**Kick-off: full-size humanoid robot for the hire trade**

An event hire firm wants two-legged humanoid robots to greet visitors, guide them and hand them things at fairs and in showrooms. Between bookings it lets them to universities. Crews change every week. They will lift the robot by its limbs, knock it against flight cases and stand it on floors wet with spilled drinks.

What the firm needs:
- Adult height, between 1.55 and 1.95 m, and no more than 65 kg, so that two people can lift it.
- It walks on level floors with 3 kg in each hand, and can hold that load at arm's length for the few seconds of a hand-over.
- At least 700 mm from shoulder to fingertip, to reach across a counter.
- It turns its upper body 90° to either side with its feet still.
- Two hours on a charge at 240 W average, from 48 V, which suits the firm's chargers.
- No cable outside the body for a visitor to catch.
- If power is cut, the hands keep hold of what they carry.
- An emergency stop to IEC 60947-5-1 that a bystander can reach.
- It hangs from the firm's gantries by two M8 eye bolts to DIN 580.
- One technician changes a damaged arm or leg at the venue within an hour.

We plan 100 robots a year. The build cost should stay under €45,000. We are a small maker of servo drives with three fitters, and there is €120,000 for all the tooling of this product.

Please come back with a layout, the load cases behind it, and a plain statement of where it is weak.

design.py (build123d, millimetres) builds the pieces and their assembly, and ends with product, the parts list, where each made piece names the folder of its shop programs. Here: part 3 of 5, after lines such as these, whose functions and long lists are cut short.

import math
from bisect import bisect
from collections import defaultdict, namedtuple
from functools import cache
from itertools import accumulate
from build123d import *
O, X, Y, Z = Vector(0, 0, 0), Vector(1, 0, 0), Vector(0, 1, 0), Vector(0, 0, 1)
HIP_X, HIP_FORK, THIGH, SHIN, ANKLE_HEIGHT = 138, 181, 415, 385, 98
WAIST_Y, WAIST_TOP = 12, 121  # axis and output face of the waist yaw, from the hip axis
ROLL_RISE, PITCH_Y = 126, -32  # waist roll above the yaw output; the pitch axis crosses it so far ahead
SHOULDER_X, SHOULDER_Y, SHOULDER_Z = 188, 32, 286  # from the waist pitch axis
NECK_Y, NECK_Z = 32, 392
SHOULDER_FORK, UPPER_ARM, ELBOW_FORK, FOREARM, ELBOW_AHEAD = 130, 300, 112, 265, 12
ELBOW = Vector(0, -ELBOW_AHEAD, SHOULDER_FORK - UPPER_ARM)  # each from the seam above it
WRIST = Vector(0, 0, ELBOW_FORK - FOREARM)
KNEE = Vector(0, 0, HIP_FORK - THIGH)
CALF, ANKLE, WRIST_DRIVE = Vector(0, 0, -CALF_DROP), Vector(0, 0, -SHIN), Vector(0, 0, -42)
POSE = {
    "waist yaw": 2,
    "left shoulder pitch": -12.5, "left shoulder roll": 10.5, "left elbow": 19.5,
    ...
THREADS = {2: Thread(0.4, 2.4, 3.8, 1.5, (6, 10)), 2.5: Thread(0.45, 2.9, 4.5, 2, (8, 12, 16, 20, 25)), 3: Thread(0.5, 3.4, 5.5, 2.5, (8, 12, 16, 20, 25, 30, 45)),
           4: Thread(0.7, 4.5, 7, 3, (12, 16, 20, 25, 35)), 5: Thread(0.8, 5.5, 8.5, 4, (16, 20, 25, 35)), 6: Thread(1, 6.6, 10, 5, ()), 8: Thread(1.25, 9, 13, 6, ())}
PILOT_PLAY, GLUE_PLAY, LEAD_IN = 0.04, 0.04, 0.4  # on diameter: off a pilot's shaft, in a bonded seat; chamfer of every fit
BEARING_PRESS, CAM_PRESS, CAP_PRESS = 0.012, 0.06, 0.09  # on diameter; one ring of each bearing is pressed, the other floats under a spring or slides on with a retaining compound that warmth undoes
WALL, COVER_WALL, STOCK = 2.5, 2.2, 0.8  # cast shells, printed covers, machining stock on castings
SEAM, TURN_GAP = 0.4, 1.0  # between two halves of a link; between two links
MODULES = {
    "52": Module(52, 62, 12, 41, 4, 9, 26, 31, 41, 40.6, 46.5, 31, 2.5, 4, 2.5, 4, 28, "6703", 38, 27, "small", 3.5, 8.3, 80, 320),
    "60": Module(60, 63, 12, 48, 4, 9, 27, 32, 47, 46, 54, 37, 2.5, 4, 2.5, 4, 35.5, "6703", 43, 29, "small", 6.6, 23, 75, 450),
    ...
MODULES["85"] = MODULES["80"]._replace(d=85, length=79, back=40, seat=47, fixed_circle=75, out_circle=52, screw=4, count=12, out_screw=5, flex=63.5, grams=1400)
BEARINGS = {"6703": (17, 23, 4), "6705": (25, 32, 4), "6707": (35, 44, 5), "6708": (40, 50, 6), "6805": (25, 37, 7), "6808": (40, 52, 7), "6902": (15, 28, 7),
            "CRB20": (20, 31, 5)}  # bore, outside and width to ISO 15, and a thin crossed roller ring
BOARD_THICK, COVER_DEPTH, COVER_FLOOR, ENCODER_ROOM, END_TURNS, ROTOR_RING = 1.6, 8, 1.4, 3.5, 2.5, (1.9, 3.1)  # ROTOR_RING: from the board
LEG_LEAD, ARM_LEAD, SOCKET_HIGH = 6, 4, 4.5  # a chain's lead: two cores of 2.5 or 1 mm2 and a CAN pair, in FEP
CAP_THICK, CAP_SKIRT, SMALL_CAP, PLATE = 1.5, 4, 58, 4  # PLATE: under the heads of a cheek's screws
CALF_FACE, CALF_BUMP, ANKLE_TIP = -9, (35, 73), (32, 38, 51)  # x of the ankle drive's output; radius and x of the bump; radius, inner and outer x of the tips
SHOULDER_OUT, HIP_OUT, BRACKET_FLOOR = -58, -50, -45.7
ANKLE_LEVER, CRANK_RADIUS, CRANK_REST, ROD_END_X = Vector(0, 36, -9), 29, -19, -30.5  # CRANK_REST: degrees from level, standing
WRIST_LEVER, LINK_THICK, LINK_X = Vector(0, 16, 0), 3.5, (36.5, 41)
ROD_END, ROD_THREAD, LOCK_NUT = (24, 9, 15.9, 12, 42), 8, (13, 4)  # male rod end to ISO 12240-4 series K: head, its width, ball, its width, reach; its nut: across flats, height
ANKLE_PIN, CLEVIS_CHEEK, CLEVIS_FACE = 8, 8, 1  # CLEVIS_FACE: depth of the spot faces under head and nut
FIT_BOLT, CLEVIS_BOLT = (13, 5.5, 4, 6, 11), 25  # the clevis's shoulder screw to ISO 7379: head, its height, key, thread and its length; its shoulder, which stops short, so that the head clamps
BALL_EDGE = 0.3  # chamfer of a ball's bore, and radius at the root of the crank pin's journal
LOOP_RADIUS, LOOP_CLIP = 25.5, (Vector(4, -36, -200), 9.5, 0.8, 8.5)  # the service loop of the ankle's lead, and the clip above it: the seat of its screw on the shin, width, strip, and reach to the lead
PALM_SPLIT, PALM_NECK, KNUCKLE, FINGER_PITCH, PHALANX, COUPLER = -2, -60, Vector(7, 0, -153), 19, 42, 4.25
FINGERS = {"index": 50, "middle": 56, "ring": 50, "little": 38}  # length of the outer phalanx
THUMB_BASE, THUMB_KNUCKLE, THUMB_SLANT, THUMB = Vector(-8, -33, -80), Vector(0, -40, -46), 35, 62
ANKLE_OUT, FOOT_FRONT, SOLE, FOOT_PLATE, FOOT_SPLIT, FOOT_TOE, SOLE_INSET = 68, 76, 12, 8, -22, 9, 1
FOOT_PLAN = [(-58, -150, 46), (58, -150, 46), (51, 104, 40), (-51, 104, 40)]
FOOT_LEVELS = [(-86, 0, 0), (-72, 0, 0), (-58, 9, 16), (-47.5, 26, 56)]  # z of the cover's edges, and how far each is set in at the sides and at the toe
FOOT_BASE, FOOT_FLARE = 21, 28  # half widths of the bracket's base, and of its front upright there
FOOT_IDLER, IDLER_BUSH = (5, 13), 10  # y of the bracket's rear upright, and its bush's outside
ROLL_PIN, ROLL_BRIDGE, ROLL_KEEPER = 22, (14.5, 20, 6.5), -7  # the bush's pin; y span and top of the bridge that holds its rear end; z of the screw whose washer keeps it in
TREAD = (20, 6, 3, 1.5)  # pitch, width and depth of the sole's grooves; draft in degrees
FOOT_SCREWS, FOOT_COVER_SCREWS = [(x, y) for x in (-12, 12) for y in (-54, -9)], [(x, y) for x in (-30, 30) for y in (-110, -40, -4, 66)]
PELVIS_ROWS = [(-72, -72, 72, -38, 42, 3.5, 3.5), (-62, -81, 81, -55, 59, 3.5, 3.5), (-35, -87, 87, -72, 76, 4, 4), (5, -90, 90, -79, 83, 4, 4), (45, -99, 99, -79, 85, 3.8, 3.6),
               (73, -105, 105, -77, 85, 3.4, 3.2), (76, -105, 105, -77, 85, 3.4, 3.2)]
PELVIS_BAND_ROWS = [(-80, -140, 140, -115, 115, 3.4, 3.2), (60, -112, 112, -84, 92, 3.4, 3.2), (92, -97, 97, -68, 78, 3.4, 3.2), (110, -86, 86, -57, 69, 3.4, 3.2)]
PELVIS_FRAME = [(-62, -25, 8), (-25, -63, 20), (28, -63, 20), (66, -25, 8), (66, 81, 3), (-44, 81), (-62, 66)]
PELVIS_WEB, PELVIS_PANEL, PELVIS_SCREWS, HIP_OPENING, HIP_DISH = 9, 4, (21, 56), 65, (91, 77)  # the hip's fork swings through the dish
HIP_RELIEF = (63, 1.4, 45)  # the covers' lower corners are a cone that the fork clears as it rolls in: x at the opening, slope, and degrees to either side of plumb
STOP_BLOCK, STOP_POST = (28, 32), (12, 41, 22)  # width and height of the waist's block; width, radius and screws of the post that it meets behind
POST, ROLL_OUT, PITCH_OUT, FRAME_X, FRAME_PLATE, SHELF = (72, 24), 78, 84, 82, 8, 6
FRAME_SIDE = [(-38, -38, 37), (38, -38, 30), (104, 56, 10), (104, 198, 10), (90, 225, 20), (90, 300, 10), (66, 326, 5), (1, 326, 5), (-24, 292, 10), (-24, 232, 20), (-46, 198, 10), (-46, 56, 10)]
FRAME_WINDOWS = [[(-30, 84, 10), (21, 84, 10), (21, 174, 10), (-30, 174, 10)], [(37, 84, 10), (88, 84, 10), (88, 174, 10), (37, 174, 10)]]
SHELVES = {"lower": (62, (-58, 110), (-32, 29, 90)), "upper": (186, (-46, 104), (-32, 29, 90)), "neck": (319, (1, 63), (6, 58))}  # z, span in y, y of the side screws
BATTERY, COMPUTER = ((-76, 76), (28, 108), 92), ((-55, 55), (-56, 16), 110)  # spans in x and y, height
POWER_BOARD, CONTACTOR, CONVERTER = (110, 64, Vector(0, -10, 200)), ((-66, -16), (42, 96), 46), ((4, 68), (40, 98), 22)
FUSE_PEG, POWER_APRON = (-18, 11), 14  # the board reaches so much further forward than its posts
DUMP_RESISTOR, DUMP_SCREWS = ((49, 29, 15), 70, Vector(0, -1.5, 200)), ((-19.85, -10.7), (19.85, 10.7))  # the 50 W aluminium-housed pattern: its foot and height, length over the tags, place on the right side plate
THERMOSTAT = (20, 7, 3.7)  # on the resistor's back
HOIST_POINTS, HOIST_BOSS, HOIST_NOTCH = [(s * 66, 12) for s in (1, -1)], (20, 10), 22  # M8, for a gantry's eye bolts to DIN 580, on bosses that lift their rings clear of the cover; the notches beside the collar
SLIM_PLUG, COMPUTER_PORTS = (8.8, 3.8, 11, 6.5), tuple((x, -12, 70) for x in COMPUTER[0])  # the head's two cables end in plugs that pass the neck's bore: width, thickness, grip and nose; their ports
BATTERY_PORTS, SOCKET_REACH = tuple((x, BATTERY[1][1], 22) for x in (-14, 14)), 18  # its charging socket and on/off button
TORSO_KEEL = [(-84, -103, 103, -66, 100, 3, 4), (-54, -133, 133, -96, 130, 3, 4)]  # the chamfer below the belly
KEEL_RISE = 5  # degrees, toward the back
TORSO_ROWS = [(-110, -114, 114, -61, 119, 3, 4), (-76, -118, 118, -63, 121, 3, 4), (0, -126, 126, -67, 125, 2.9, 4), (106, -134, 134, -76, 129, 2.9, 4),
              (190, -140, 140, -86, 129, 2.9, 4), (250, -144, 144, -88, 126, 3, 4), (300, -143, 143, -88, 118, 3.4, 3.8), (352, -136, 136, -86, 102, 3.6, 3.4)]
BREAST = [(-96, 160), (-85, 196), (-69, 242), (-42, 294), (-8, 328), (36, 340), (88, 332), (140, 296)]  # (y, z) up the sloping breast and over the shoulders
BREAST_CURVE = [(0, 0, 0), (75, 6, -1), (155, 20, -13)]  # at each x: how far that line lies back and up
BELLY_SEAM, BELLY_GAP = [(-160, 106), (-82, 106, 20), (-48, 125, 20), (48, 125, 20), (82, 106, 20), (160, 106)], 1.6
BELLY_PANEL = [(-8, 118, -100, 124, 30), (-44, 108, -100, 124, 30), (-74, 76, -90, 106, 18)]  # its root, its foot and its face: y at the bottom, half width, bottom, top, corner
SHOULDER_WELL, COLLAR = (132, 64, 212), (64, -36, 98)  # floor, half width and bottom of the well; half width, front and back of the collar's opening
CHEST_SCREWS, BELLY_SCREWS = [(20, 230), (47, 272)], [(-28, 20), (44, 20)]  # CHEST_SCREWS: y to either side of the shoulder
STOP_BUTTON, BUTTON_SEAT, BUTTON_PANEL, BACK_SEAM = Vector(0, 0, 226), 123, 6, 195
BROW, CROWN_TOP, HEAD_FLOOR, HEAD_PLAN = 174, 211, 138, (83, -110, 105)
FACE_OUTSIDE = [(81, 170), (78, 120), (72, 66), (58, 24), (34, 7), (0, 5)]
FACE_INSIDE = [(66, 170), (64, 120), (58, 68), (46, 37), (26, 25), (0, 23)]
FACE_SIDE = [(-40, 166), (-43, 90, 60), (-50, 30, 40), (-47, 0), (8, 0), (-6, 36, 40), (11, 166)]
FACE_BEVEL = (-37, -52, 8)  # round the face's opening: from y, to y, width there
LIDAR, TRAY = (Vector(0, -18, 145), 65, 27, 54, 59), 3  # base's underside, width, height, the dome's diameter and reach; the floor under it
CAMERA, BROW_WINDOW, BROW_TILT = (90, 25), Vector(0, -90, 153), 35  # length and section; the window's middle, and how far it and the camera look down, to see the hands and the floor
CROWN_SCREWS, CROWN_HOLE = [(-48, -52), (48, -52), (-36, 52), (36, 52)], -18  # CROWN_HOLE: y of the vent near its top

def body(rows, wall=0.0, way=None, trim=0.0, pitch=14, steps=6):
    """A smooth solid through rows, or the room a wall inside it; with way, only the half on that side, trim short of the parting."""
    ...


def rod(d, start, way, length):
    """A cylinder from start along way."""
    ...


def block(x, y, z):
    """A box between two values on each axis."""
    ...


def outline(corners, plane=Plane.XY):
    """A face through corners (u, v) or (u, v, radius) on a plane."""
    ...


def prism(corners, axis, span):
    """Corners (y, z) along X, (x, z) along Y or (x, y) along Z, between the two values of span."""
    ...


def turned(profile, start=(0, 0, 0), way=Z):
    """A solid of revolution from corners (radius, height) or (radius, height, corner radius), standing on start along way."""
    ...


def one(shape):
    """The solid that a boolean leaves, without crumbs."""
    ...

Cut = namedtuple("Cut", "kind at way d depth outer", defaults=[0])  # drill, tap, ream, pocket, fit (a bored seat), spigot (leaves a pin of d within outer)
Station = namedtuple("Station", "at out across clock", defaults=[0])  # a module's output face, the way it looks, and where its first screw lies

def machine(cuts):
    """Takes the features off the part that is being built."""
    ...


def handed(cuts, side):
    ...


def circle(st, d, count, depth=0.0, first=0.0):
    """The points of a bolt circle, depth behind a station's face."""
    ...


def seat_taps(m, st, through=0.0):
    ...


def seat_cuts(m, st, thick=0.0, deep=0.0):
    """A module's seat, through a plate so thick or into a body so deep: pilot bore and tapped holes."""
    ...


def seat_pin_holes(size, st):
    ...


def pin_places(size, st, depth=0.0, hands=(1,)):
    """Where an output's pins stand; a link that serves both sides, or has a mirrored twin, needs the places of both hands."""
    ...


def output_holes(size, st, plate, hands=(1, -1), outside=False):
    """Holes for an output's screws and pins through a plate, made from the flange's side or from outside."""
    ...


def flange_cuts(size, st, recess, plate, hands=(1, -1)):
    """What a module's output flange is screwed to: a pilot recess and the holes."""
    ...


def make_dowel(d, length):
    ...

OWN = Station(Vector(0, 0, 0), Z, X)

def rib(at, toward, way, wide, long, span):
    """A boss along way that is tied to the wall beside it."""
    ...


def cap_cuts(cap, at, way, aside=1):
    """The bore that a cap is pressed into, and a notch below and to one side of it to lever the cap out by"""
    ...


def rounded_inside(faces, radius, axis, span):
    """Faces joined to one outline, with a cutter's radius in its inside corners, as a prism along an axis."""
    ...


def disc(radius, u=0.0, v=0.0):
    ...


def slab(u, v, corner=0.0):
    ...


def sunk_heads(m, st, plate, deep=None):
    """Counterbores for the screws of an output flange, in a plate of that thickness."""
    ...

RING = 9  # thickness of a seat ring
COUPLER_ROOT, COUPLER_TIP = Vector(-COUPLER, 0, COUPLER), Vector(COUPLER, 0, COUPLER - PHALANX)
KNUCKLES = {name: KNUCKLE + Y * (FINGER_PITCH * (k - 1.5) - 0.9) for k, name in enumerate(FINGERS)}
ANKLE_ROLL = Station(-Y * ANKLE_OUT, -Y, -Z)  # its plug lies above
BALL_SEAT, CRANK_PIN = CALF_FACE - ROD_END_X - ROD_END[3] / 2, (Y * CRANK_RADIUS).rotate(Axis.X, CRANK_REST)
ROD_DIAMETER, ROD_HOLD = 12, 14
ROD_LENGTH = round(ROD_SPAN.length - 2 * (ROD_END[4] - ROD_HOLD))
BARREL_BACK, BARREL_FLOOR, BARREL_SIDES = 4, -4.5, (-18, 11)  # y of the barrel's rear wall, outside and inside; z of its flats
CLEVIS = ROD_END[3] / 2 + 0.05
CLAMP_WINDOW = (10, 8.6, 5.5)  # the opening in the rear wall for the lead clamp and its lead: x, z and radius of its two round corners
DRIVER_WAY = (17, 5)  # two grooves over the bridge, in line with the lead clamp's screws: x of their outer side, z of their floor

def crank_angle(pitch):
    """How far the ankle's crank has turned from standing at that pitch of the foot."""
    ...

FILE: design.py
@cache
def make_nylon_nut():
    """M6 to ISO 7040."""
    with BuildPart() as nut:
        with BuildSketch():
            RegularPolygon(5, 6, major_radius=False)
        extrude(amount=5.2)
        add(turned([(0, 5.2), (4.7, 5.2), (4, 7), (0, 7)]))
        Hole(3)
    return nut.part


@cache
def make_pull_dowel():
    """Tapped M5 at its rear end, to be drawn from its blind hole; its air flat isn't drawn"""
    with BuildPart() as dowel:
        add(make_dowel(ANKLE_PIN, ROLL_PIN))
        add(rod(4.2, Z * ROLL_PIN, -Z, 8), mode=Mode.SUBTRACT)
    return dowel.part


@cache
def make_loop_clip():
    """A P-clip whose screw's axis is z; the lead runs along y."""
    _, wide, strip, reach = LOOP_CLIP
    with BuildPart() as clip:
        add([block((-4, reach), (-wide / 2, wide / 2), (0, 2 * strip)), rod(LEG_LEAD + 2 * strip, (reach, -wide / 2, LEG_LEAD / 2 + strip), Y, wide)])
        add([rod(LEG_LEAD, (reach, -wide, LEG_LEAD / 2 + strip), Y, 2 * wide), rod(THREADS[3].clear, O, Z, 2 * strip)], mode=Mode.SUBTRACT)
    return clip.part


def ankle_barrel_cuts():
    m, (bore, _, width), cheek_, (_, bridge, _) = MODULES["60"], BEARINGS["6902"], CLEVIS + CLEVIS_CHEEK, ROLL_BRIDGE
    keeper = Vector(0, bridge, ROLL_KEEPER)
    return [*seat_cuts(m, ANKLE_ROLL, deep=ANKLE_OUT - m.seat + BARREL_FLOOR), *(Cut("spigot", X * s * (ANKLE_TIP[1] + width), -X * s, bore + BEARING_PRESS, width, bore + 12) for s in (1, -1)),
            *seat_pin_holes("60", ANKLE_ROLL),
            Cut("ream", Y * bridge, -Y, ANKLE_PIN, ROLL_PIN), Cut("tap", keeper, -Y, 4, 7),
            *(Cut("pocket", ANKLE_LEVER + X * s * (cheek_ + 1), -X * s, FIT_BOLT[0] + 1, CLEVIS_FACE + 1) for s in (1, -1)), Cut("ream", ANKLE_LEVER + X * cheek_, -X, ANKLE_PIN, 2 * cheek_ + 0.5)]


@cache
def make_ankle_barrel():
    """Holds the roll module. Its lever reaches round the foot's rear upright, bridges the pin behind it, and ends in a clevis for the rod"""
    m, pad, (low, high), cheek_, eye = MODULES["60"], ANKLE_TIP[1] - 1.5, BARREL_SIDES, CLEVIS + CLEVIS_CHEEK, ANKLE_LEVER.Z - BARREL_SIDES[0]
    (near, far, top), mirrored = ROLL_BRIDGE, lambda half: half + [(-x, *rest) for x, *rest in half[::-1]]
    plan = prism(mirrored([(pad, BARREL_BACK), (pad, 17), (cheek_, 28.5, 5.5), (cheek_, 60)]), Z, (low - 1, high + 1))
    windows = [prism(mirrored(half), Z, (low - 2, high + 2)) for half in ([(24, BARREL_BACK, 5.2), (24, near, 5.2)], [(CLEVIS, far), (CLEVIS, 61)])]
    with BuildPart() as barrel:
        with BuildSketch(Plane.YZ):
            with Locations((ANKLE_LEVER.Y, ANKLE_LEVER.Z)):
                Circle(eye)
            Polygon((BARREL_BACK, low), (ANKLE_LEVER.Y, low), (ANKLE_LEVER.Y + eye / 2, ANKLE_LEVER.Z + eye * math.sqrt(3) / 2), (14, high), (BARREL_BACK, high), align=None)
        extrude(amount=pad, both=True)
        add(plan, mode=Mode.INTERSECT)
        add([*windows, block((-CLEVIS, CLEVIS), (near, far), (top, high))], mode=Mode.SUBTRACT)  # the rod and its lock nut lean over the bridge
        add([block((s * CLEVIS, s * DRIVER_WAY[0]), (near, ANKLE_LEVER.Y), (DRIVER_WAY[1], high)) for s in (1, -1)], mode=Mode.SUBTRACT)
        add(rounded_inside([disc(m.d / 2 + 1), slab((-pad, pad), BARREL_SIDES)], 5.5, Y, (m.seat - ANKLE_OUT, BARREL_BACK)))
        add([rod(18.5, X * s * pad, X * s, 8.5) for s in (1, -1)])
        with BuildSketch(Plane.XZ.offset(-BARREL_BACK)):
            x, z, r = CLAMP_WINDOW
            with Locations((x, z), (-x, z)):
                Circle(r)
            Polygon((-x, top), (x, top), (x + r, z), (x + r, m.d), (-x - r, m.d), (-x - r, z), align=None)
        extrude(amount=BARREL_BACK + 8, mode=Mode.SUBTRACT)
        machine(ankle_barrel_cuts())
    return barrel.part


def ankle_rod_cuts():
    return [Cut("tap", Z * z, way, ROD_THREAD, ROD_HOLD + 3) for z, way in ((0, Z), (ROD_LENGTH, -Z))]


@cache
def make_ankle_rod():
    with BuildPart() as bar:
        add(rod(ROD_DIAMETER, (0, 0, 0), Z, ROD_LENGTH))
        machine(ankle_rod_cuts())
    return bar.part


@cache
def make_rod_end(ball):
    """The eye's axis is z and the shank points along +x."""
    head, wide, sphere, ball_wide, reach = ROD_END
    with BuildPart() as end:
        if ball:
            Sphere(sphere / 2)
            Cylinder(sphere, ball_wide, mode=Mode.INTERSECT)
            Cylinder(ANKLE_PIN / 2 + 0.015, 20, mode=Mode.SUBTRACT)
            chamfer(end.edges().filter_by(GeomType.CIRCLE).sort_by(SortBy.RADIUS)[:2], BALL_EDGE)
        else:
            Cylinder(head / 2, wide)
            add(rod(ROD_THREAD, X * (head / 2 - 2), X, reach - head / 2 + 2))
            Sphere(sphere / 2 + 0.04, mode=Mode.SUBTRACT)
    return end.part


@cache
def make_lock_nut():
    with BuildPart() as nut:
        with BuildSketch():
            RegularPolygon(LOCK_NUT[0] / 2, 6, major_radius=False)
            Circle(ROD_THREAD / 2, mode=Mode.SUBTRACT)
        extrude(amount=LOCK_NUT[1])
    return nut.part


PLATE_BOTTOM = SOLE - ANKLE_HEIGHT
PLATE_TOP = PLATE_BOTTOM + FOOT_PLATE


def foot_bracket_cuts():
    return [*cap_cuts(SMALL_CAP, -Y * FOOT_FRONT, -Y, 0), *output_holes("60", ANKLE_ROLL, FOOT_FRONT - ANKLE_OUT - CAP_SKIRT, outside=True),
            Cut("ream", Y * FOOT_IDLER[1], -Y, IDLER_BUSH, FOOT_IDLER[1] - FOOT_IDLER[0] + 0.5), *(Cut("drill", Vector(x, y, PLATE_TOP), Z, 5.5, FOOT_TOE + 0.5) for x, y in FOOT_SCREWS)]


@cache
def make_foot_bracket():
    """A fork: the front upright sits on the roll output, and the rear one, turns on a pin in the barrel, so that the robot's weight stands between two bearings."""
    floor, (near, far), ring = PLATE_TOP + FOOT_TOE, FOOT_IDLER, 9
    stem = lambda half: outline(half + [(-x, *rest) for x, *rest in half[::-1]])
    rear = [disc(ring), stem([(FOOT_BASE, PLATE_TOP), (FOOT_BASE, floor + 9), (ring - 0.5, -26, 40), (ring - 0.5, 0)])]
    with BuildPart() as bracket:
        add(rounded_inside(rear, 9.5, Y, (-ANKLE_OUT, far)))
        add(prism([(-ANKLE_OUT, 20), (-ANKLE_OUT, floor, 7.5), (near, floor, 7.5), (near, 20)], X, (-FOOT_FLARE, FOOT_FLARE)), mode=Mode.SUBTRACT)
        add(rounded_inside([disc(31), stem([(FOOT_FLARE, PLATE_TOP), (FOOT_FLARE, -42, 12), (16, -20)])], 9.5, Y, (-FOOT_FRONT, -ANKLE_OUT)))
        machine(foot_bracket_cuts())
    return bracket.part


def foot_plan(inset, toe=None):
    """The foot's outline, set in at the sides and heel, and at the toe."""
    toe = inset if toe is None else toe
    return [(x - math.copysign(inset, x), y + toe if y < 0 else y - inset, r - 0.8 * inset) for x, y, r in FOOT_PLAN]


FOOT_WINDOWS = [[(-20, -132, 8), (20, -132, 8), (20, -86, 8), (-20, -86, 8)], [(-20, 20, 8), (20, 20, 8), (20, 84, 8), (-20, 84, 8)]]


def foot_plate_cuts():
    return [*(Cut("tap", Vector(x, y, PLATE_TOP), -Z, 5, FOOT_PLATE + 2) for x, y in FOOT_SCREWS), *(Cut("drill", Vector(x, y, PLATE_BOTTOM), Z, d, deep) for x, y in FOOT_COVER_SCREWS for d, deep in ((3.4, FOOT_PLATE + 0.5),)),
            *(Cut("pocket", Vector(x, y, PLATE_BOTTOM), Z, 6.2, FOOT_PLATE - 3) for x, y in FOOT_COVER_SCREWS)]


def flat_blank(plan, windows, axis, span):
    return one(prism(plan, axis, span).cut(*(prism(w, axis, (span[0] - 1, span[1] + 1)) for w in windows))) if windows else prism(plan, axis, span)


def foot_blank():
    return flat_blank(foot_plan(COVER_WALL + 0.6), FOOT_WINDOWS, Z, (PLATE_BOTTOM, PLATE_TOP))


@cache
def make_foot_plate():
    with BuildPart() as plate:
        add(foot_blank())
        machine(foot_plate_cuts())
    return plate.part


def foot_part(toe):
    return block((-90, 90), (-200, FOOT_SPLIT - 0.8) if toe else (FOOT_SPLIT + 0.8, 200), (-200, 0))


@cache
def make_sole(toe):
    """Pressed in a mould that parts on its upper face, with grooves across the tread."""
    (pitch, wide, deep, draft), way = TREAD, -1 if toe else 1
    screws = [(x, y) for x, y in FOOT_COVER_SCREWS if (y < FOOT_SPLIT) == toe]
    with BuildPart() as sole:
        with BuildSketch(Plane.XY.offset(PLATE_BOTTOM)):
            add(outline(foot_plan(SOLE_INSET)))
            with Locations((0, FOOT_SPLIT + way * 100.8)):
                Rectangle(200, 200, mode=Mode.INTERSECT)
        extrude(amount=SOLE, dir=-Z, taper=draft)
        for y in (FOOT_SPLIT + way * pitch * (k + 1.5) for k in range(5)):
            add(prism([(y - wide / 2, -ANKLE_HEIGHT - 1), (y + wide / 2, -ANKLE_HEIGHT - 1), (y + wide / 3, deep - ANKLE_HEIGHT), (y - wide / 3, deep - ANKLE_HEIGHT)], X, (-90, 90)), mode=Mode.SUBTRACT)
        add([turned([(0, 0), (4.8, 0), (4.5, SOLE), (0, SOLE)], (x, y, -ANKLE_HEIGHT)) for x, y in screws], mode=Mode.SUBTRACT)  # for the cover's screws
    return sole.part


@cache
def make_foot_cover(toe):
    def shoe(wall):
        levels = [(z + (0.4 - 2 * bool(wall) if k == 0 else -wall * (0.4 if k == 1 else 1)), inset + wall * (1 if k < 2 else 0.5), front + wall * (1 if k < 2 else 0.5)) for k, (z, inset, front) in enumerate(FOOT_LEVELS)]
        return Solid.make_loft([Pos(0, 0, z) * outline(foot_plan(inset, front)).outer_wire() for z, inset, front in levels], ruled=True)

    screws = [Vector(x, y, PLATE_TOP) for x, y in FOOT_COVER_SCREWS if (y < FOOT_SPLIT) == toe]
    with BuildPart() as cover:
        add(shoe(0))
        add(one(shoe(COVER_WALL).cut(*(rod(9, p, Z, 40) for p in screws))), mode=Mode.SUBTRACT, clean=False)
        add([rod(4, p, Z, 7.5) for p in screws], mode=Mode.SUBTRACT, clean=False)
        for half, back in ((FOOT_BASE + 0.6, FOOT_IDLER[1]), (FOOT_FLARE + 0.6, -ANKLE_OUT)):
            add(block((-half, half), (-FOOT_FRONT - 0.6, back + 0.6), (PLATE_TOP, 0)), mode=Mode.SUBTRACT, clean=False)
        add(foot_part(toe), mode=Mode.INTERSECT, clean=False)
    return cover.part


# ======== Pelvis
WAIST_YAW = Station(Vector(0, WAIST_Y, WAIST_TOP), Z, -Y)  # its plug lies behind, clear of the hips' motors
HIP_PITCH = Station(X * (HIP_X + HIP_OUT), X, Y)
HIP_SEAT = HIP_PITCH.at.X - MODULES["120S"].seat
PANELS = {"front": (PELVIS_FRAME[0][0], -1), "rear": (PELVIS_FRAME[3][0], 1)}
PANEL_SCREWS = [(s * (HIP_SEAT - PELVIS_WEB / 2), z) for s in (1, -1) for z in (18, 58)]
IMU_SCREWS = [(-9, 36), (9, 36)]
DECK = WAIST_TOP - MODULES["80"].seat
STOP_SCREWS, STOP_FOOT = [Vector(s * STOP_POST[2], WAIST_Y + STOP_POST[1] + STOP_POST[0] / 2, DECK) for s in (1, -1)], 8


def pelvis_frame_cuts():
    hips = seat_cuts(MODULES["120S"], HIP_PITCH, PELVIS_WEB + 4, PELVIS_WEB + 8)
    return [*hips, *handed(hips, -1), *seat_cuts(MODULES["80"], WAIST_YAW, RING + 4, 20), *(Cut("tap", p, -Z, 5, RING + 3) for p in STOP_SCREWS),
            *(Cut("tap", Vector(x, y, z), -Y * way, 4, 9.5) for y, way in PANELS.values() for x, z in PANEL_SCREWS)]


@cache
def make_pelvis_frame():
    inside = HIP_SEAT - PELVIS_WEB
    with BuildPart() as frame:
        add(prism(PELVIS_FRAME, X, (-HIP_SEAT, HIP_SEAT)))
        add(prism([(x, z, 9.5) for x, z in ((-inside, -48), (inside, -48), (inside, DECK - RING), (-inside, DECK - RING))], Y, (-90, 90)), mode=Mode.SUBTRACT)
        machine(pelvis_frame_cuts())
    return frame.part


def stop_post_cuts():
    return [Cut("drill", p + Z * STOP_FOOT, -Z, 5.5, STOP_FOOT + 0.5) for p in STOP_SCREWS]


@cache
def make_stop_post():
    wide, radius, screws = STOP_POST
    with BuildPart() as post:
        add(rounded_inside([slab((-screws - 8, screws + 8), (DECK, DECK + STOP_FOOT)), slab((-wide / 2, wide / 2), (DECK, WAIST_TOP + 1))], 9, Y, (WAIST_Y + radius, WAIST_Y + radius + wide)))
        machine(stop_post_cuts())
    return post.part


PANEL_PLAN = [(x, z, 3) for x, z in ((-HIP_SEAT, 12), (HIP_SEAT, 12), (HIP_SEAT, 64), (-HIP_SEAT, 64))]

def pelvis_panel_cuts():
    return [*(Cut("drill", Vector(x, z, PELVIS_PANEL), -Z, d, PELVIS_PANEL + 0.5) for d, places in ((4.5, PANEL_SCREWS), (3.4, IMU_SCREWS)) for x, z in places),
            *(Cut("tap", Vector(s * PELVIS_SCREWS[0], PELVIS_SCREWS[1], PELVIS_PANEL), -Z, 3, PELVIS_PANEL + 1) for s in (1, -1))]


@cache
def make_pelvis_panel():
    with BuildPart() as panel:
        add(prism(PANEL_PLAN, Z, (0, PELVIS_PANEL)))
        machine(pelvis_panel_cuts())
    return panel.part


@cache
def make_unit(spans, taps, d, deep, fins=0, sockets=(), ports=()):
    """A bought box that stands on z = 0, with tapped holes in its foot."""
    (x0, x1), (y0, y1), high = spans
    with BuildPart() as unit:
        add(prism([(x0, y0, 3), (x1, y0, 3), (x1, y1, 3), (x0, y1, 3)], Z, (0, high)))
        for x, y in taps:
            add(rod(d, (x, y, 0), Z, deep), mode=Mode.SUBTRACT)
        for at in sockets:
            add(rod(16, at, Y, SOCKET_REACH))
        for at in ports:
            add(slim_nose(Plane(origin=at, x_dir=Y, z_dir=X * at[0])), mode=Mode.SUBTRACT)
        for k in range(fins):
            x = x0 + (x1 - x0) * (k + 1) / (fins + 1)
            add(block((x - 2, x + 2), (y0 - 1, y1 + 1), (high - 6, high + 1)), mode=Mode.SUBTRACT)
    return unit.part


def feet(spans, inset=8):
    return tuple((x, y) for x in (spans[0][0] + inset, spans[0][1] - inset) for y in (spans[1][0] + inset, spans[1][1] - inset))


def screw_wells(points, way, grip=3):
    """Bosses of a cover that reach in to the frame, and the holes in them."""
    return [rod(10, p, w, 70) for p, w in zip(points, way)], [rod(d, p + w * start, w, 80) for p, w in zip(points, way) for d, start in ((3.4, -1), (6.2, grip))]


def hip_relief(wall):
    """All that lies inside the cones at both hips, and above them."""
    start, slope, angle = HIP_RELIEF
    wires = []
    for x in (-106, -30, 30, 106):
        r = HIP_OPENING + slope * (start - abs(x)) - wall * math.hypot(1, slope)
        left, middle, right = (Vector(x, 0, -r).rotate(Axis.X, a) for a in (-angle, 0, angle))
        up = [p + Vector(0, s * 200 / math.tan(math.radians(angle)), 200) for p, s in ((right, 1), (left, -1))]
        wires.append(Wire([Edge.make_three_point_arc(left, middle, right), *Wire.make_polygon([right, *up, left], close=False).edges()]))
    return Solid.make_loft(wires, ruled=True)


@cache
def pelvis_form(wall):
    lower = body([(PELVIS_ROWS[0][0], *PELVIS_ROWS[0][1:]), *PELVIS_ROWS[1:-2]] + [PELVIS_ROWS[-2], (115, -112, 112, -74, 85, 3.4, 3.2)], wall, steps=7)
    form = one(lower & body(PELVIS_BAND_ROWS, wall, pitch=25, steps=7) & block((-200, 200), (-200, 200), (PELVIS_ROWS[0][0] + wall + 0.5, PELVIS_BAND_ROWS[-1][0] - wall - 0.5)))
    floor, radius = HIP_DISH[0] - wall, HIP_DISH[1] + wall
    return one(one(form & hip_relief(wall)).cut(*(turned([(0, floor), (radius, floor), (radius + 15, floor + 30), (0, floor + 30)], O, way) for way in (X, -X))))


@cache
def make_pelvis_cover(where):
    y, way = PANELS[where]
    bosses, holes = screw_wells([Vector(s * PELVIS_SCREWS[0], y + way * PELVIS_PANEL, PELVIS_SCREWS[1]) for s in (1, -1)], [Y * way] * 2, 4)
    with BuildPart() as cover:
        add(pelvis_form(0) & block((-200, 200), (WAIST_Y + way * SEAM / 2, way * 200), (-200, 200)))
        add(one(pelvis_form(COVER_WALL).cut(*bosses)), mode=Mode.SUBTRACT, clean=False)
        add([*holes, rod(2 * HIP_OPENING, -X * 150, X, 300), rod(82, Vector(0, WAIST_Y, 100), Z, 20), block((-STOP_POST[0] / 2 - 0.6, STOP_POST[0] / 2 + 0.6), (WAIST_Y, WAIST_Y + sum(STOP_POST[:2]) + 0.6), (100, 120))], mode=Mode.SUBTRACT, clean=False)
    return one(cover.part)


# ======== Waist
WAIST_ROLL = Station(Y * ROLL_OUT, Y, X)
ROLL_ON_POST = WAIST_ROLL._replace(at=WAIST_ROLL.at + Z * ROLL_RISE)
PITCH_AXIS = Y * PITCH_Y
WAIST_PITCH = Station(X * PITCH_OUT, X, Y)
PITCH_SEAT = WAIST_PITCH._replace(at=PITCH_AXIS + WAIST_PITCH.at)
POST_FLAT, FOOT_THICK, HEEL = 34.5, 8, 12
BLOCK_SCREWS = [(x, z) for x in (-8, 8) for z in (4, 18)]


def post_profile():
    r, c, top = MODULES["80"].flange / 2, LEAD_IN, POST[1]
    return [(11, 0), (r, 0), (r, c - 9.5), (r + c, -9.5), (POST[0] / 2 - c, -9.5), (POST[0] / 2, c - 9.5), (POST[0] / 2, top - c), (POST[0] / 2 - c, top), (20 - PILOT_PLAY / 2, top),
            (20 - PILOT_PLAY / 2, top + 3 - c), (20 - PILOT_PLAY / 2 - c, top + 3), (12, top + 3), (11, top + 2)]


def post_cuts():
    return [*output_holes("80", OWN, POST[1], (1,), True), *(Cut("tap", Vector(x, -POST_FLAT, z), Y, 3, 7) for x, z in BLOCK_SCREWS)]


@cache
def make_waist_post():
    with BuildPart() as post:
        add(turned(post_profile()))
        add(block((-30, 30), (-50, -POST_FLAT), (-20, 40)), mode=Mode.SUBTRACT)
        machine(post_cuts())
    return post.part


BLOCK_PLAN = [(x * STOP_BLOCK[0] / 2, z, 2) for x, z in ((-1, -8), (1, -8), (1, STOP_BLOCK[1] - 8), (-1, STOP_BLOCK[1] - 8))]


def stop_block_cuts():
    return [Cut(kind, Vector(x, z, 10), -Z, d, deep) for x, z in BLOCK_SCREWS for kind, d, deep in (("drill", 3.4, 10.5), ("pocket", 6.2, 3.5))]


@cache
def make_stop_block():
    with BuildPart() as stop:
        add(prism(BLOCK_PLAN, Z, (0, 10)))
        machine(stop_block_cuts())
    return stop.part


def waist_bracket_cuts():
    m, top = MODULES["80"], POST[1] + FOOT_THICK
    holes = circle(OWN, m.out_circle, m.out_count, -POST[1])
    return [*flange_cuts("80", ROLL_ON_POST, 2, 8, (1,)), *sunk_heads(m, ROLL_ON_POST, 8), Cut("pocket", ROLL_ON_POST.at + Y * 8, -Y, 30, 8.5), Cut("fit", Z * POST[1], Z, 40, FOOT_THICK + 0.5),
            *(Cut("drill", p, Z, 3.4, FOOT_THICK + 0.5) for p in holes), *(Cut("drill", p, Z, m.out_screw, FOOT_THICK + 0.5) for p in pin_places("80", OWN, -POST[1]))]


@cache
def make_waist_bracket():
    r, top, back = POST[0] / 2, POST[1] + FOOT_THICK, ROLL_OUT + 8
    with BuildPart() as bracket:
        add(prism([(-r, -r, r - 0.01), (r, -r, r - 0.01), (r, back), (-r, back)], Z, (POST[1], top)))
        add(prism([(-r, top), (r, top), (r, ROLL_RISE + r, r - 0.01), (-r, ROLL_RISE + r, r - 0.01)], Y, (ROLL_OUT - 2, back)))
        add(block((-r, r), (ROLL_OUT - 11.5, ROLL_OUT - 2), (top, top + 9.5)).cut(rod(19, Vector(-r - 1, ROLL_OUT - 11.5, top + 9.5), X, 2 * r + 2)))
        add(prism([(r + 10, POST[1]), (r + 10, 4), (back + HEEL, 4, 9), (back + HEEL, top), (back, top), (back, POST[1])], X, (-r, r)))
        add(prism([(x, y, 7.5) for x, y in ((6 - r, r + 14), (r - 6, r + 14), (r - 6, back - 12), (6 - r, back - 12))], Z, (0, top - 5)), mode=Mode.SUBTRACT)
        machine(waist_bracket_cuts())
    return bracket.part


def waist_cross_cuts():
    m, (_, outside, width) = MODULES["80"], BEARINGS["6805"]
    return [*seat_cuts(m, WAIST_ROLL, RING, RING + 10), *seat_cuts(m, PITCH_SEAT, RING), Cut("fit", PITCH_AXIS + X * (2 - FRAME_X), X, outside - BEARING_PRESS, width), Cut("pocket", PITCH_AXIS + X * (2 - FRAME_X), X, outside - 3, RING + 0.5)]


@cache
def make_waist_cross():
    """Carries the roll module behind, and the pitch module and its idler in two arms."""
    m, far = MODULES["80"], 2 - FRAME_X
    back, seat, beam = ROLL_OUT - m.seat, PITCH_OUT - m.seat, (-24, 24)
    with BuildPart() as cross:
        add(rounded_inside([disc(42), slab((far, seat), beam)], 7.5, Y, (back - RING, back)))
        add(rounded_inside([disc(43, PITCH_Y), slab((PITCH_Y, back - RING), beam)], 7.5, X, (seat - RING, seat)))
        add(prism([(back - RING, beam[0]), (back - RING, beam[1]), (PITCH_Y - 24, beam[1], 23.99), (PITCH_Y - 24, beam[0], 23.99)], X, (far, far + RING)))
        for x, way in ((far + RING, 9.5), (seat - RING, -9.5)):  # the cutter's radius, inside each arm
            add(block((x, x + way), (back - RING - 9.5, back - RING), beam).cut(rod(19, Vector(x + way, back - RING - 9.5, beam[0] - 1), Z, 50)))
        machine(waist_cross_cuts())
    return cross.part


PIN_CIRCLE = 40


def pivot_profile():
    bore, _, width = BEARINGS["6805"]
    r, seat, c = (bore - GLUE_PLAY) / 2, (28 - PILOT_PLAY) / 2, LEAD_IN
    return [(9, 4), (24.5, 4), (25, 3.5), (25, 0), (seat, 0), (seat, c - FRAME_PLATE - 2), (seat - c, -FRAME_PLATE - 2), (r, -FRAME_PLATE - 2), (r, c - FRAME_PLATE - 2 - width), (r - c, -FRAME_PLATE - 2 - width), (9, -FRAME_PLATE - 2 - width)]


def pivot_cuts():
    return [Cut("drill", p, -Z, 4.5, 4.5) for p in circle(OWN, PIN_CIRCLE, 4, -4)]


@cache
def make_waist_pivot():
    with BuildPart() as pivot:
        add(turned(pivot_profile()))
        machine(pivot_cuts())
    return pivot.part


# ======== Torso frame
FRAME_OUT = FRAME_X + FRAME_PLATE
SHOULDER_PITCH = Station(Vector(SHOULDER_X + SHOULDER_OUT, SHOULDER_Y, SHOULDER_Z), X, Y)
NECK = Station(Vector(0, NECK_Y, NECK_Z), Z, X)
COVER_SCREWS = {("chest", way): [(SHOULDER_Y + way * y, z) for y, z in CHEST_SCREWS] for way in (-1, 1)} | {("belly", -1): BELLY_SCREWS[:1], ("belly", 1): BELLY_SCREWS[1:]}
NECK_CIRCLE, NECK_FOOT = 60, SHELVES["neck"][0] + SHELF


def side_plate_cuts(side):
    m = MODULES["80"]
    cuts = [*seat_cuts(m, SHOULDER_PITCH, FRAME_PLATE), *(Cut("drill", Vector(FRAME_OUT, y, z + SHELF / 2), -X, 3.4, FRAME_PLATE + 0.5) for z, _, ys in SHELVES.values() for y in ys),
            *(Cut("tap", Vector(FRAME_OUT, y, z), -X, 3, FRAME_PLATE + 1) for places in COVER_SCREWS.values() for y, z in places)]
    if side > 0:
        return [*cuts, *flange_cuts("80", WAIST_PITCH, PITCH_OUT - FRAME_X, FRAME_OUT - PITCH_OUT, (1,)), Cut("pocket", X * FRAME_OUT, -X, 22, FRAME_PLATE + 0.5)]
    cuts += [Cut("tap", DUMP_RESISTOR[2] + Vector(FRAME_OUT, y, -z), -X, 3, FRAME_PLATE + 1) for y, z in DUMP_SCREWS]
    return handed([*cuts, Cut("fit", X * FRAME_OUT, -X, 28, FRAME_PLATE + 0.5), *(Cut("tap", p, -X, 4, FRAME_PLATE + 2) for p in circle(Station(X * FRAME_OUT, X, Y), PIN_CIRCLE, 4))], -1)


def side_blank(side):
    return flat_blank(FRAME_SIDE, FRAME_WINDOWS, X, sorted((side * FRAME_X, side * FRAME_OUT)))


@cache
def make_side_plate(side):
    with BuildPart() as plate:
        add(side_blank(side))
        machine(side_plate_cuts(side))
    return plate.part


BOARD_POSTS = tuple((POWER_BOARD[2].X + s * (POWER_BOARD[0] / 2 - 4), POWER_BOARD[2].Y + t * (POWER_BOARD[1] / 2 - 4)) for s in (1, -1) for t in (1, -1))


def shelf_blank(name):
    z, (front, back), _ = SHELVES[name]
    window = lambda x, y: [(x[0], y[0], 5), (x[1], y[0], 5), (x[1], y[1], 5), (x[0], y[1], 5)]
    windows = {"lower": [window((-36, 36), (-38, -2)), window((-56, 56), (46, 90)), window((-74, -58), (-20, 20)), window((58, 74), (-20, 20))],
               "upper": [window((-40, 40), (-30, 10)), window((-75, -60), (-20, 20)), window((60, 75), (-20, 20)), window((-12, 0), (34, 90))], "neck": [window((-22, 22), (NECK_Y - 14, NECK_Y + 14))]}
    return flat_blank([(-FRAME_X, front, 2), (FRAME_X, front, 2), (FRAME_X, back, 2), (-FRAME_X, back, 2)], windows[name], Z, (z, z + SHELF))


def shelf_cuts(name):
    z, _, ys = SHELVES[name]
    down = lambda kind, d, places, past=1: [Cut(kind, Vector(x, y, z + SHELF), -Z, d, SHELF + past) for x, y in places]
    holes = {"lower": down("drill", 4.5, feet(BATTERY) + feet(COMPUTER)), "upper": down("drill", 4.5, feet(CONTACTOR) + feet(CONVERTER)) + down("tap", 3, BOARD_POSTS),
             "neck": down("tap", 3, [(p.X, p.Y) for p in circle(NECK, NECK_CIRCLE, 4)]) + [Cut("tap", Vector(x, y, NECK_FOOT + HOIST_BOSS[1]), -Z, 8, SHELF + HOIST_BOSS[1] + 3) for x, y in HOIST_POINTS]}
    return [*holes[name], *(Cut("tap", Vector(s * FRAME_X, y, z + SHELF / 2), -X * s, 3, 9) for s in (1, -1) for y in ys)]


@cache
def make_shelf(name):
    with BuildPart() as shelf:
        add(shelf_blank(name))
        if name == "neck":
            add([rod(HOIST_BOSS[0], (x, y, NECK_FOOT), Z, HOIST_BOSS[1]) for x, y in HOIST_POINTS])
        machine(shelf_cuts(name))
    return shelf.part


@cache
def make_power_board():
    with BuildPart() as bare:
        with BuildSketch():
            with Locations((0, -POWER_APRON / 2)):
                RectangleRounded(POWER_BOARD[0], POWER_BOARD[1] + POWER_APRON, 3)
            with GridLocations(POWER_BOARD[0] - 8, POWER_BOARD[1] - 8, 2, 2):
                Circle(1.6, mode=Mode.SUBTRACT)
            with Locations(FUSE_PEG):
                Circle(1.2, mode=Mode.SUBTRACT)
        extrude(amount=BOARD_THICK)
    return bare.part


@cache
def make_dump_resistor():
    (long, wide, high), tags, _ = DUMP_RESISTOR
    with BuildPart() as resistor:
        add([block((-long / 2, long / 2), (-wide / 2, wide / 2), (0, 2)), prism([(-7.2, 2), (7.2, 2), (7.2, high, 4), (-7.2, high, 4)], X, (-long / 2, long / 2)), rod(2.5, (-tags / 2, 0, high / 2), X, tags)])
        add([rod(3.2, (x, y, 0), Z, 2) for x, y in DUMP_SCREWS], mode=Mode.SUBTRACT)
    return resistor.part


@cache
def make_thermostat():
    with BuildPart() as switch:
        with BuildSketch():
            RectangleRounded(*THERMOSTAT[:2], 1)
        extrude(amount=THERMOSTAT[2])
    return switch.part


def slim_nose(plane):
    """A slim plug's nose, or its port, below a plane."""
    wide, thick, _, nose = SLIM_PLUG
    return plane * prism([(x * (wide - 0.6) / 2, y * (thick - 1.4) / 2, 1.1) for x, y in ((-1, -1), (1, -1), (1, 1), (-1, 1))], Z, (-nose, 0))


@cache
def make_slim_plug():
    wide, thick, grip, _ = SLIM_PLUG
    with BuildPart() as plug:
        with BuildSketch():
            SlotOverall(wide, thick)
        extrude(amount=grip)
        add(slim_nose(Plane.XY))
    return plug.part


def neck_post_profile():
    m, c, foot = MODULES["52"], LEAD_IN, NECK_FOOT - NECK_Z
    r = m.pilot / 2
    return [(r + c, -m.seat), (26.5, -m.seat), (27, -m.seat - 0.5), (27, foot + 7), (33.5, foot + 7), (34, foot + 6.5), (34, foot), (r + c, foot), (r, foot + c), (r, -m.seat - c)]


def neck_post_cuts():
    return [*seat_taps(MODULES["52"], OWN), *(Cut("drill", p, Z, 3.4, 7.5) for p in circle(OWN, NECK_CIRCLE, 4, NECK_Z - NECK_FOOT))]


@cache
def make_neck_post():
    with BuildPart() as post:
        add(turned(neck_post_profile()))
        machine(neck_post_cuts())
    return post.part


# ======== Torso covers
def below_breast(wall):
    """All that lies under the breast's slope."""
    wires = []
    for x, back, up in [(-x, b, u) for x, b, u in BREAST_CURVE[:0:-1]] + BREAST_CURVE:
        line = Edge.make_spline([(x, y + back * min(1, (60 - y) / 140), z + up) for y, z in BREAST])
        if wall:
            line = Edge.make_spline([line @ (k / 9) + (line % (k / 9)).cross(X) * wall for k in range(10)])
        a, b = line @ 0, line @ 1
        wires.append(Wire([line, *Wire.make_polygon([b, (x, b.Y, -120), (x, a.Y - 30, -120), a], close=False).edges()]))
    return Solid.make_loft(wires)


def belly_panel(wall):
    def level(y, half, bottom, top, corner):
        corners = [(8 - half + wall, bottom + wall, 10), (half - 8 - wall, bottom + wall, 10), (half - wall, top - 18 - wall, corner), (half - 26 - wall, top - wall, corner), (26 - half + wall, top - wall, corner), (wall - half, top - 18 - wall, corner)]
        return (Plane(origin=(0, y + wall - 3, 0), x_dir=X, z_dir=Vector(0, -1, -0.035)) * outline(corners)).outer_wire()

    return Solid.make_loft([level(*row) for row in BELLY_PANEL], ruled=True)


def shoulder_wells(wall, floor=SHOULDER_WELL[0]):
    _, half, bottom = SHOULDER_WELL
    well = [(SHOULDER_Y - half - wall, bottom - wall, 50 + wall), (SHOULDER_Y + half + wall, bottom - wall, 50 + wall), (SHOULDER_Y + half + wall, 400), (SHOULDER_Y - half - wall, 400)]
    return prism(well, X, (floor - wall, 200)), prism(well, X, (-200, wall - floor))


@cache
def torso_form(wall):
    return one(one(body(TORSO_ROWS, wall, pitch=24, steps=8) & below_breast(wall)).cut(*shoulder_wells(wall)))


def keel(wall):
    """The belly's lower chamfer; it is open below."""
    (z, *low), (top, *high) = TORSO_KEEL
    rows = [(z + (top - z) * t, *(a + (b - a) * t for a, b in zip(low, high))) for t in (-0.1 if wall else 0, 8)]
    return Rot(KEEL_RISE, 0, 0) * body(rows, wall, pitch=100, steps=8)


def torso_region(part, way):
    up = BELLY_GAP / 2 * (1 if part == "chest" else -1)
    seam = [(x, z + up, *r) for x, z, *r in (BELLY_SEAM if way < 0 else (BELLY_SEAM[0], BELLY_SEAM[-1]))]
    far = 420 if part == "chest" else -120
    return prism([*seam, (160, far), (-160, far)], Y, sorted((SHOULDER_Y + way * SEAM / 2, way * 200)))


def collar_plan(grow=0.0):
    half, front, back = COLLAR
    return [(-half - grow, front - grow, 34 + grow), (half + grow, front - grow, 34 + grow), (half + grow, back + grow, 44 + grow), (-half - grow, back + grow, 44 + grow)]


@cache
def whole_cover(part, way):
    points = [Vector(s * FRAME_OUT, y, z) for y, z in COVER_SCREWS[part, way] for s in (1, -1)]
    bosses, holes = screw_wells(points, [X * math.copysign(1, p.X) for p in points], 5)
    outside, room = torso_form(0), torso_form(COVER_WALL)
    if (part, way) == ("belly", -1):
        outside, room = one(outside.fuse(belly_panel(0))), one(room.fuse(belly_panel(COVER_WALL)))
    if part == "belly":
        outside, room = one(outside & keel(0)), one(room & keel(COVER_WALL))
    if part == "chest":
        holes += [rod(74, Vector(-200, SHOULDER_Y, SHOULDER_Z), X, 400), prism(collar_plan(0.5), Z, (280, 400))]
        holes += [rib(Vector(x, y, 300), Y, Z, HOIST_NOTCH, SHOULDER_Y - y, (0, 100)) for x, y in HOIST_POINTS if way < 0]
    if way > 0:  # vents, and room for the waist's bracket
        holes += [block((s * 14, s * 70), (110, 140), (z, z + 4)) for s in (1, -1) for z in (range(130, 181, 10) if part == "chest" else range(20, 71, 10))]
        holes += [rod(22.4, STOP_BUTTON + Y * 100, Y, 60)] if part == "chest" else [prism([(-84, -100), (84, -100), (54, -4, 24), (-54, -4, 24)], Y, (80, 160))]
        holes += [rod(19, Vector(p) + Z * (SHELVES["lower"][0] + SHELF), Y, 40) for p in BATTERY_PORTS if part == "belly"]
    with BuildPart() as cover:
        add(outside & torso_region(part, way))
        add(one(room.cut(*bosses)), mode=Mode.SUBTRACT, clean=False)
        add(holes, mode=Mode.SUBTRACT, clean=False)
        if (part, way) == ("chest", 1):
            add(turned([(11.2, 0), (19, 0), (19, BUTTON_PANEL), (11.2, BUTTON_PANEL)], STOP_BUTTON + Y * BUTTON_SEAT, Y), clean=False)
    return one(cover.part)


@cache
def make_torso_cover(part, way, lower=False):
    """A cover that is taller than the printer's room is bonded from two sections before it is painted, along a crease where it has one"""
    deep = COVER_WALL + 1.5
    with BuildPart() as section:
        add(whole_cover(part, way), clean=False)
        if part == "chest":
            below = one(below_breast(deep).cut(*shoulder_wells(deep, FRAME_X))) if way < 0 else block((-200, 200), (0, 200), (0, BACK_SEAM))
            add(below, mode=Mode.INTERSECT if lower else Mode.SUBTRACT, clean=False)
        elif way < 0:
            add(keel(deep), mode=Mode.SUBTRACT if lower else Mode.INTERSECT, clean=False)
    return one(section.part)


@cache
def make_stop_button():
    """Emergency stop for a 22 mm hole to IEC 60947-5-1; the panel's face is z = 0."""
    with BuildPart() as button:
        add(turned([(0, -32), (10, -32), (10, -14), (11, -14), (11, 0), (14, 0), (14, 3), (8, 3), (8, 8), (17, 8), (17, 14, 3), (0, 14)]))
    return button.part


@cache
def make_neck_cover():
    """Collar and neck in one: it drops over the neck post, and the post's screws hold it."""
    def collar(wall):
        top = [(wall - 50, wall - 16, 44 - wall), (50 - wall, wall - 16, 44 - wall), (50 - wall, 90 - wall, 44 - wall), (wall - 50, 90 - wall, 44 - wall)]
        return Solid.make_loft([Pos(0, 0, z) * outline(plan).outer_wire() for z, plan in ((302 - wall, collar_plan(-wall)), (335 - wall, top))], ruled=True)

    rows = [(320, -43, 43, NECK_Y - 43, NECK_Y + 52, 2, 1.7), (360, -41, 41, NECK_Y - 42, NECK_Y + 50, 2, 1.7), (410, -39, 39, NECK_Y - 40, NECK_Y + 48, 2, 1.7)]
    seat = NECK_FOOT + 7
    with BuildPart() as cover:
        add([collar(0), body(rows, pitch=20)], clean=False)
        add([collar(COVER_WALL), one(body([(319, *rows[0][1:]), *rows[1:]], COVER_WALL, pitch=20).cut(block((-60, 60), (-60, 120), (seat, seat + 3))))], mode=Mode.SUBTRACT, clean=False)
        add([rod(55, Vector(0, NECK_Y, seat - 1), Z, 6), *(rod(3.4, p, Z, 6) for p in circle(NECK, NECK_CIRCLE, 4, NECK_Z - seat + 1))], mode=Mode.SUBTRACT, clean=False)
        add(block((-90, 90), (SHELVES["neck"][1][0] - 1, SHELVES["neck"][1][1] + 1), (290, NECK_FOOT + 0.5)), mode=Mode.SUBTRACT, clean=False)
        add(prism([(NECK_Y - 60, NECK_Z - 12), (NECK_Y + 60, NECK_Z + 12), (NECK_Y + 60, 450), (NECK_Y - 60, 450)], X, (-60, 60)), mode=Mode.SUBTRACT, clean=False)
    return one(cover.part)


# ======== Head
HUB_TOP, CHIN_SEAT = 6, 11
CHIN_WAY = (13, 16, (17, -29, -15.5))  # width and top of the trough; half width, front and back of the opening


def head_hub_profile():
    r, c = MODULES["52"].flange / 2, LEAD_IN
    return [(6, 0), (r, 0), (r, c - 2), (r + c, -2), (28, -2), (28, -8), (34, -8), (34, HUB_TOP - 3), (31, HUB_TOP), (6, HUB_TOP)]


def head_hub_cuts():
    return output_holes("52", OWN, HUB_TOP, outside=True)


@cache
def make_head_hub():
    with BuildPart() as hub:
        add(turned(head_hub_profile()))
        machine(head_hub_cuts())
    return hub.part


def horseshoe(points, span, grow=0.0):
    """The face's outline, seen from the front, as a prism along y."""
    half = [(x + grow * min(1, x / 50), z - grow * max(0, 1 - x / 70)) for x, z in points]
    line = Edge.make_spline([(x, span[0], z) for x, z in half + [(-x, z) for x, z in half[-2::-1]]])
    return Solid.extrude(Face(Wire([line, Edge.make_line(line @ 1, line @ 0)])), Y * (span[1] - span[0]))


def brim(wall=0.0):
    half, front, back = HEAD_PLAN
    rows = [(HEAD_FLOOR, 13 - half, half - 13, front + 23, back - 24, 3.2, 2.6), (154, 4 - half, half - 4, front + 9, back - 7, 3, 2.6), (BROW + bool(wall), -half, half, front, back, 2.8, 2.6)]
    return body(rows, wall, pitch=9, steps=7)


WINDOW_PLANE = Plane(origin=BROW_WINDOW, x_dir=X, z_dir=(-Y).rotate(Axis.X, BROW_TILT))
WINDOW_PLAN = [(-39, -10, 4), (39, -10, 4), (47, 11, 4), (-47, 11, 4)]
CAMERA_SEAT, CAMERA_WALL = WINDOW_PLANE.offset(-CAMERA[1] - 4.3), 4
LIDAR_SCREWS = [Vector(x, y, 0) for x in (-27, 27) for y in (-27, 27)]
CAMERA_SCREWS = [X * x for x in (-22.5, 22.5)]


def camera_wall():
    """Rises from the tray, and leans forward over the camera's back"""
    top, foot = (CAMERA_SEAT.from_local_coords((0, v, 0)) for v in (5, -CAMERA[1] / 2 - 1))
    back = -CAMERA_SEAT.z_dir * CAMERA_WALL
    return prism([(p.Y, p.Z) for p in (top, foot, Vector(0, foot.Y, HEAD_FLOOR + 1), Vector(0, (foot + back).Y, HEAD_FLOOR + 1), foot + back, top + back)], X, (-34, 34))


def chin_way():
    """Both ducts open downward in the chin, and a trough leads from there to the neck's bore; the hub closes them. So the cables are threaded straight, and laid in afterwards"""
    wide, high, (reach, front, back) = CHIN_WAY
    return [rib(O, -Y, Z, wide, -back + 1, (0, high)), prism([(-reach, back), (-reach, front + 6, 3), (-reach / 2, front, 3), (reach / 2, front, 3), (reach, front + 6, 3), (reach, back)], Z, (0, 12))]

@cache
def make_head_frame():
    """The open face and the tray under the crown."""
    m = MODULES["52"]
    band = one((horseshoe(FACE_OUTSIDE, (-70, 30)) & prism(FACE_SIDE, X, (-100, 100))).cut(horseshoe([(FACE_INSIDE[0][0], 175), *FACE_INSIDE[1:]], (-80, 40))))
    duct = one(horseshoe(FACE_OUTSIDE, (-37, -12), -3).cut(horseshoe([(FACE_INSIDE[0][0], 175), *FACE_INSIDE[1:]], (-40, -10), 3)) & block((-99, 99), (-99, 99), (0, 146)))
    keep = [rod(9, (x, y, 120), Z, 70) for x, y in CROWN_SCREWS] + [rod(9, LIDAR[0] + p, -Z, 10) for p in LIDAR_SCREWS]
    keep += [block((-100, 100), (-120, 120), (100, HEAD_FLOOR + TRAY)), WINDOW_PLANE * block((-70, 70), (-30, 30), (-4, 30))]
    opening = lambda y, grow: horseshoe([(FACE_INSIDE[0][0], 175), *FACE_INSIDE[1:]], (y, y + 1), grow).faces().sort_by(Axis.Y)[0].outer_wire()
    band = one(band.cut(Solid.make_loft([opening(FACE_BEVEL[0], -0.5), opening(*FACE_BEVEL[1:])], ruled=True)))
    with BuildPart() as frame:
        add([brim(), band, turned([(0, HUB_TOP), (31, HUB_TOP), (27, 13), (12, 19), (0, 19)])], clean=False)
        add(one(brim(COVER_WALL).cut(*keep)), mode=Mode.SUBTRACT, clean=False)
        add(camera_wall(), clean=False)
        add([duct, block((-60, 60), (-70, 60), (-5, HUB_TOP)), *chin_way(), rod(LIDAR[3] + 1, LIDAR[0] - Z * 10, Z, 11)], mode=Mode.SUBTRACT, clean=False)
        add([WINDOW_PLANE * prism(WINDOW_PLAN, Z, (-2, 0.01)), WINDOW_PLANE * prism([(x - math.copysign(2.5, x), y - math.copysign(2.5, y), 2) for x, y, _ in WINDOW_PLAN], Z, (-9, 0))], mode=Mode.SUBTRACT, clean=False)
        add(WINDOW_PLANE * prism([(-62, -24), (62, -24), (62, 4), (54, 12.5, 4), (-54, 12.5, 4), (-62, 4)], Z, (0, 30)), mode=Mode.SUBTRACT, clean=False)
        holes = [rod(d, p + Z * z, Z, 25) for p in circle(OWN, m.out_circle, 4) for d, z in ((2.9, 0), (5.2, CHIN_SEAT))]
        holes += [rod(8, p + Z * (HEAD_FLOOR - 1), Z, TRAY + 2) for p in circle(OWN, m.out_circle, 4) if p.Y > 0]  # for the driver
        holes += [rod(4, LIDAR[0] + p, -Z, 5.5) for p in LIDAR_SCREWS] + [CAMERA_SEAT * rod(3.4, p + Z, -Z, CAMERA_WALL + 2) for p in CAMERA_SCREWS]
        holes += [rod(d, (x, y, BROW - deep), -Z, 45) for x, y in CROWN_SCREWS for d, deep in ((3.4, -1), (6.2, 4))]
        add(holes, mode=Mode.SUBTRACT, clean=False)
    return one(frame.part)


@cache
def make_crown():
    half, front, back = HEAD_PLAN

    def dome(wall):
        rows = []
        for size, rise in ((1, 0), (0.95, 0.12), (0.8, 0.42), (0.6, 0.7), (0.4, 0.87), (0.2, 0.97), (0.04, 1)):
            n = 2 + 0.8 * size, 2 + 0.6 * size
            grow = size - 1.6 * wall / half * size
            rows.append((BROW + (CROWN_TOP - BROW - wall) * rise - (wall / 2 if not rise else 0), -half * grow, half * grow, (front + back) / 2 + (front - back) / 2 * grow, (front + back) / 2 + (back - front) / 2 * grow, *n))
        return body(rows, pitch=11, steps=7)

    with BuildPart() as crown:
        add(dome(0))
        add(one(dome(COVER_WALL + 0.6).cut(*(rod(9, (x, y, BROW - 5), Z, 50) for x, y in CROWN_SCREWS))), mode=Mode.SUBTRACT, clean=False)
        add([rod(4, (x, y, BROW), Z, 6.5) for x, y in CROWN_SCREWS] + [rod(4, (0, CROWN_HOLE, CROWN_TOP), -Z, 12)], mode=Mode.SUBTRACT, clean=False)
    return one(crown.part)


@cache
def make_brow_window():
    with BuildPart() as window:
        add(prism([(x - math.copysign(0.3, x), y - math.copysign(0.3, y), r) for x, y, r in WINDOW_PLAN], Z, (0, 2)))
    return window.part


@cache
def make_lidar():
    """Hangs upside down: its base stands on z = 0 and the dome reaches below."""
    _, wide, high, dome, reach = LIDAR
    with BuildPart() as lidar:
        with BuildSketch():
            RectangleRounded(wide, wide, 4)
        extrude(amount=high)
        add(turned([(0, 0), (dome / 2, 0), (dome / 2, -reach, dome / 2 - 0.01), (0, -reach)]))
        add([rod(3.4, p, Z, high) for p in LIDAR_SCREWS], mode=Mode.SUBTRACT)
    return lidar.part


@cache
def make_depth_camera():
    """Its back lies at z = 0, with two M3 holes 45 apart."""
    long, section = CAMERA
    with BuildPart() as camera:
        with BuildSketch():
            SlotOverall(long, section)
        extrude(amount=section)
        add([rod(3, p, Z, 6) for p in CAMERA_SCREWS] + [rod(9, (x, 0, section - 1), Z, 2) for x in (-32, -14, 12, 30)], mode=Mode.SUBTRACT)
    return camera.part


# ======== Axes. Limits are from standing; the right limbs mirror the left ones
Pivot = namedtuple("Pivot", "parent child at axis low high")
TRUNK_AXES = {
    "waist yaw": Pivot("pelvis", "waist", WAIST_YAW.at, Z, -151, 151),
    "waist roll": Pivot("waist", "waist cross", Z * ROLL_RISE, Y, -20, 20),
    "waist pitch": Pivot("waist cross", "torso", PITCH_AXIS, X, -10, 10),
    "neck yaw": Pivot("torso", "head", NECK.at, Z, -90, 90),
}
LIMB_AXES = {
    "shoulder pitch": Pivot("torso", "shoulder", Vector(SHOULDER_X, SHOULDER_Y, SHOULDER_Z), -X, -180, 180),
    "shoulder roll": Pivot("shoulder", "shoulder fork", O, -Y, 0, 180),
    "arm yaw": Pivot("shoulder fork", "upper arm", -Z * SHOULDER_FORK, Z, -180, 180),
    "elbow": Pivot("upper arm", "elbow fork", ELBOW, -X, 0, 138),
    "forearm turn": Pivot("elbow fork", "forearm", Vector(0, ELBOW_AHEAD, -ELBOW_FORK), Z, -180, 180),
    "wrist pitch": Pivot("forearm", "wrist", WRIST, -X, -40, 40),
    "wrist flexion": Pivot("wrist", "hand", O, -Y, -135, 20),
    "thumb swing": Pivot("hand", "thumb base", THUMB_BASE, -Z, 0, 90),
    "thumb flexion": Pivot("thumb base", "thumb", THUMB_KNUCKLE, X, -10, 50),
    **{f"{name} finger": Pivot("hand", f"{name} finger", at, Y, 0, 85) for name, at in KNUCKLES.items()},
    "hip pitch": Pivot("pelvis", "hip", X * HIP_X, -X, -83, 116),
    "hip roll": Pivot("hip", "hip fork", O, -Y, -17, 50),  # inward, the fork meets the hip gear at 18.5
    "hip yaw": Pivot("hip fork", "thigh", -Z * HIP_FORK, Z, -45, 45),
    "knee": Pivot("thigh", "shin", KNEE, X, 0, 130),
    "ankle pitch": Pivot("shin", "ankle", ANKLE, -X, -60, 31),
    "ankle roll": Pivot("ankle", "foot", O, -Y, -23, 23),
}
FOLLOWERS = {  # moved by a link or a rod, each with the axis that it follows
    "wrist crank": (Pivot("forearm", "wrist crank", WRIST_DRIVE, -X, -40, 40), "wrist pitch"),
    "wrist link": (Pivot("wrist crank", "wrist link", WRIST_LEVER + X * (LINK_X[0] + LINK_THICK / 2), X, -40, 40), "wrist pitch"),
    "ankle crank": (Pivot("shin", "ankle crank", CALF, -X, crank_angle(-60) - 1, crank_angle(31) + 1), "ankle pitch"),
    "ankle rod": (Pivot("ankle crank", "ankle rod", CRANK_PIN + X * ROD_END_X, X, -100, 100), None),
    **{f"{name} tip": (Pivot(f"{name} finger", f"{name} tip", -Z * PHALANX, Y, 0, 100), None) for name in FINGERS},
    **{f"{name} link": (Pivot("hand", f"{name} link", at + COUPLER_ROOT, Y, 0, 90), None) for name, at in KNUCKLES.items()},
}
STRIDE = [math.radians(a) for a in accumulate((POSE["left hip pitch"], -POSE["left knee"], POSE["left ankle pitch"]))]
HIP_HEIGHT = sum(long * math.cos(a) for long, a in zip((THIGH, SHIN, ANKLE_HEIGHT), STRIDE)) + (FOOT_PLAN[2][1] - SOLE_INSET) * math.sin(STRIDE[2])

FRAMES, PIECES, COPIES, BODIES = {"pelvis": Pos(0, 0, HIP_HEIGHT)}, {}, defaultdict(list), defaultdict(list)
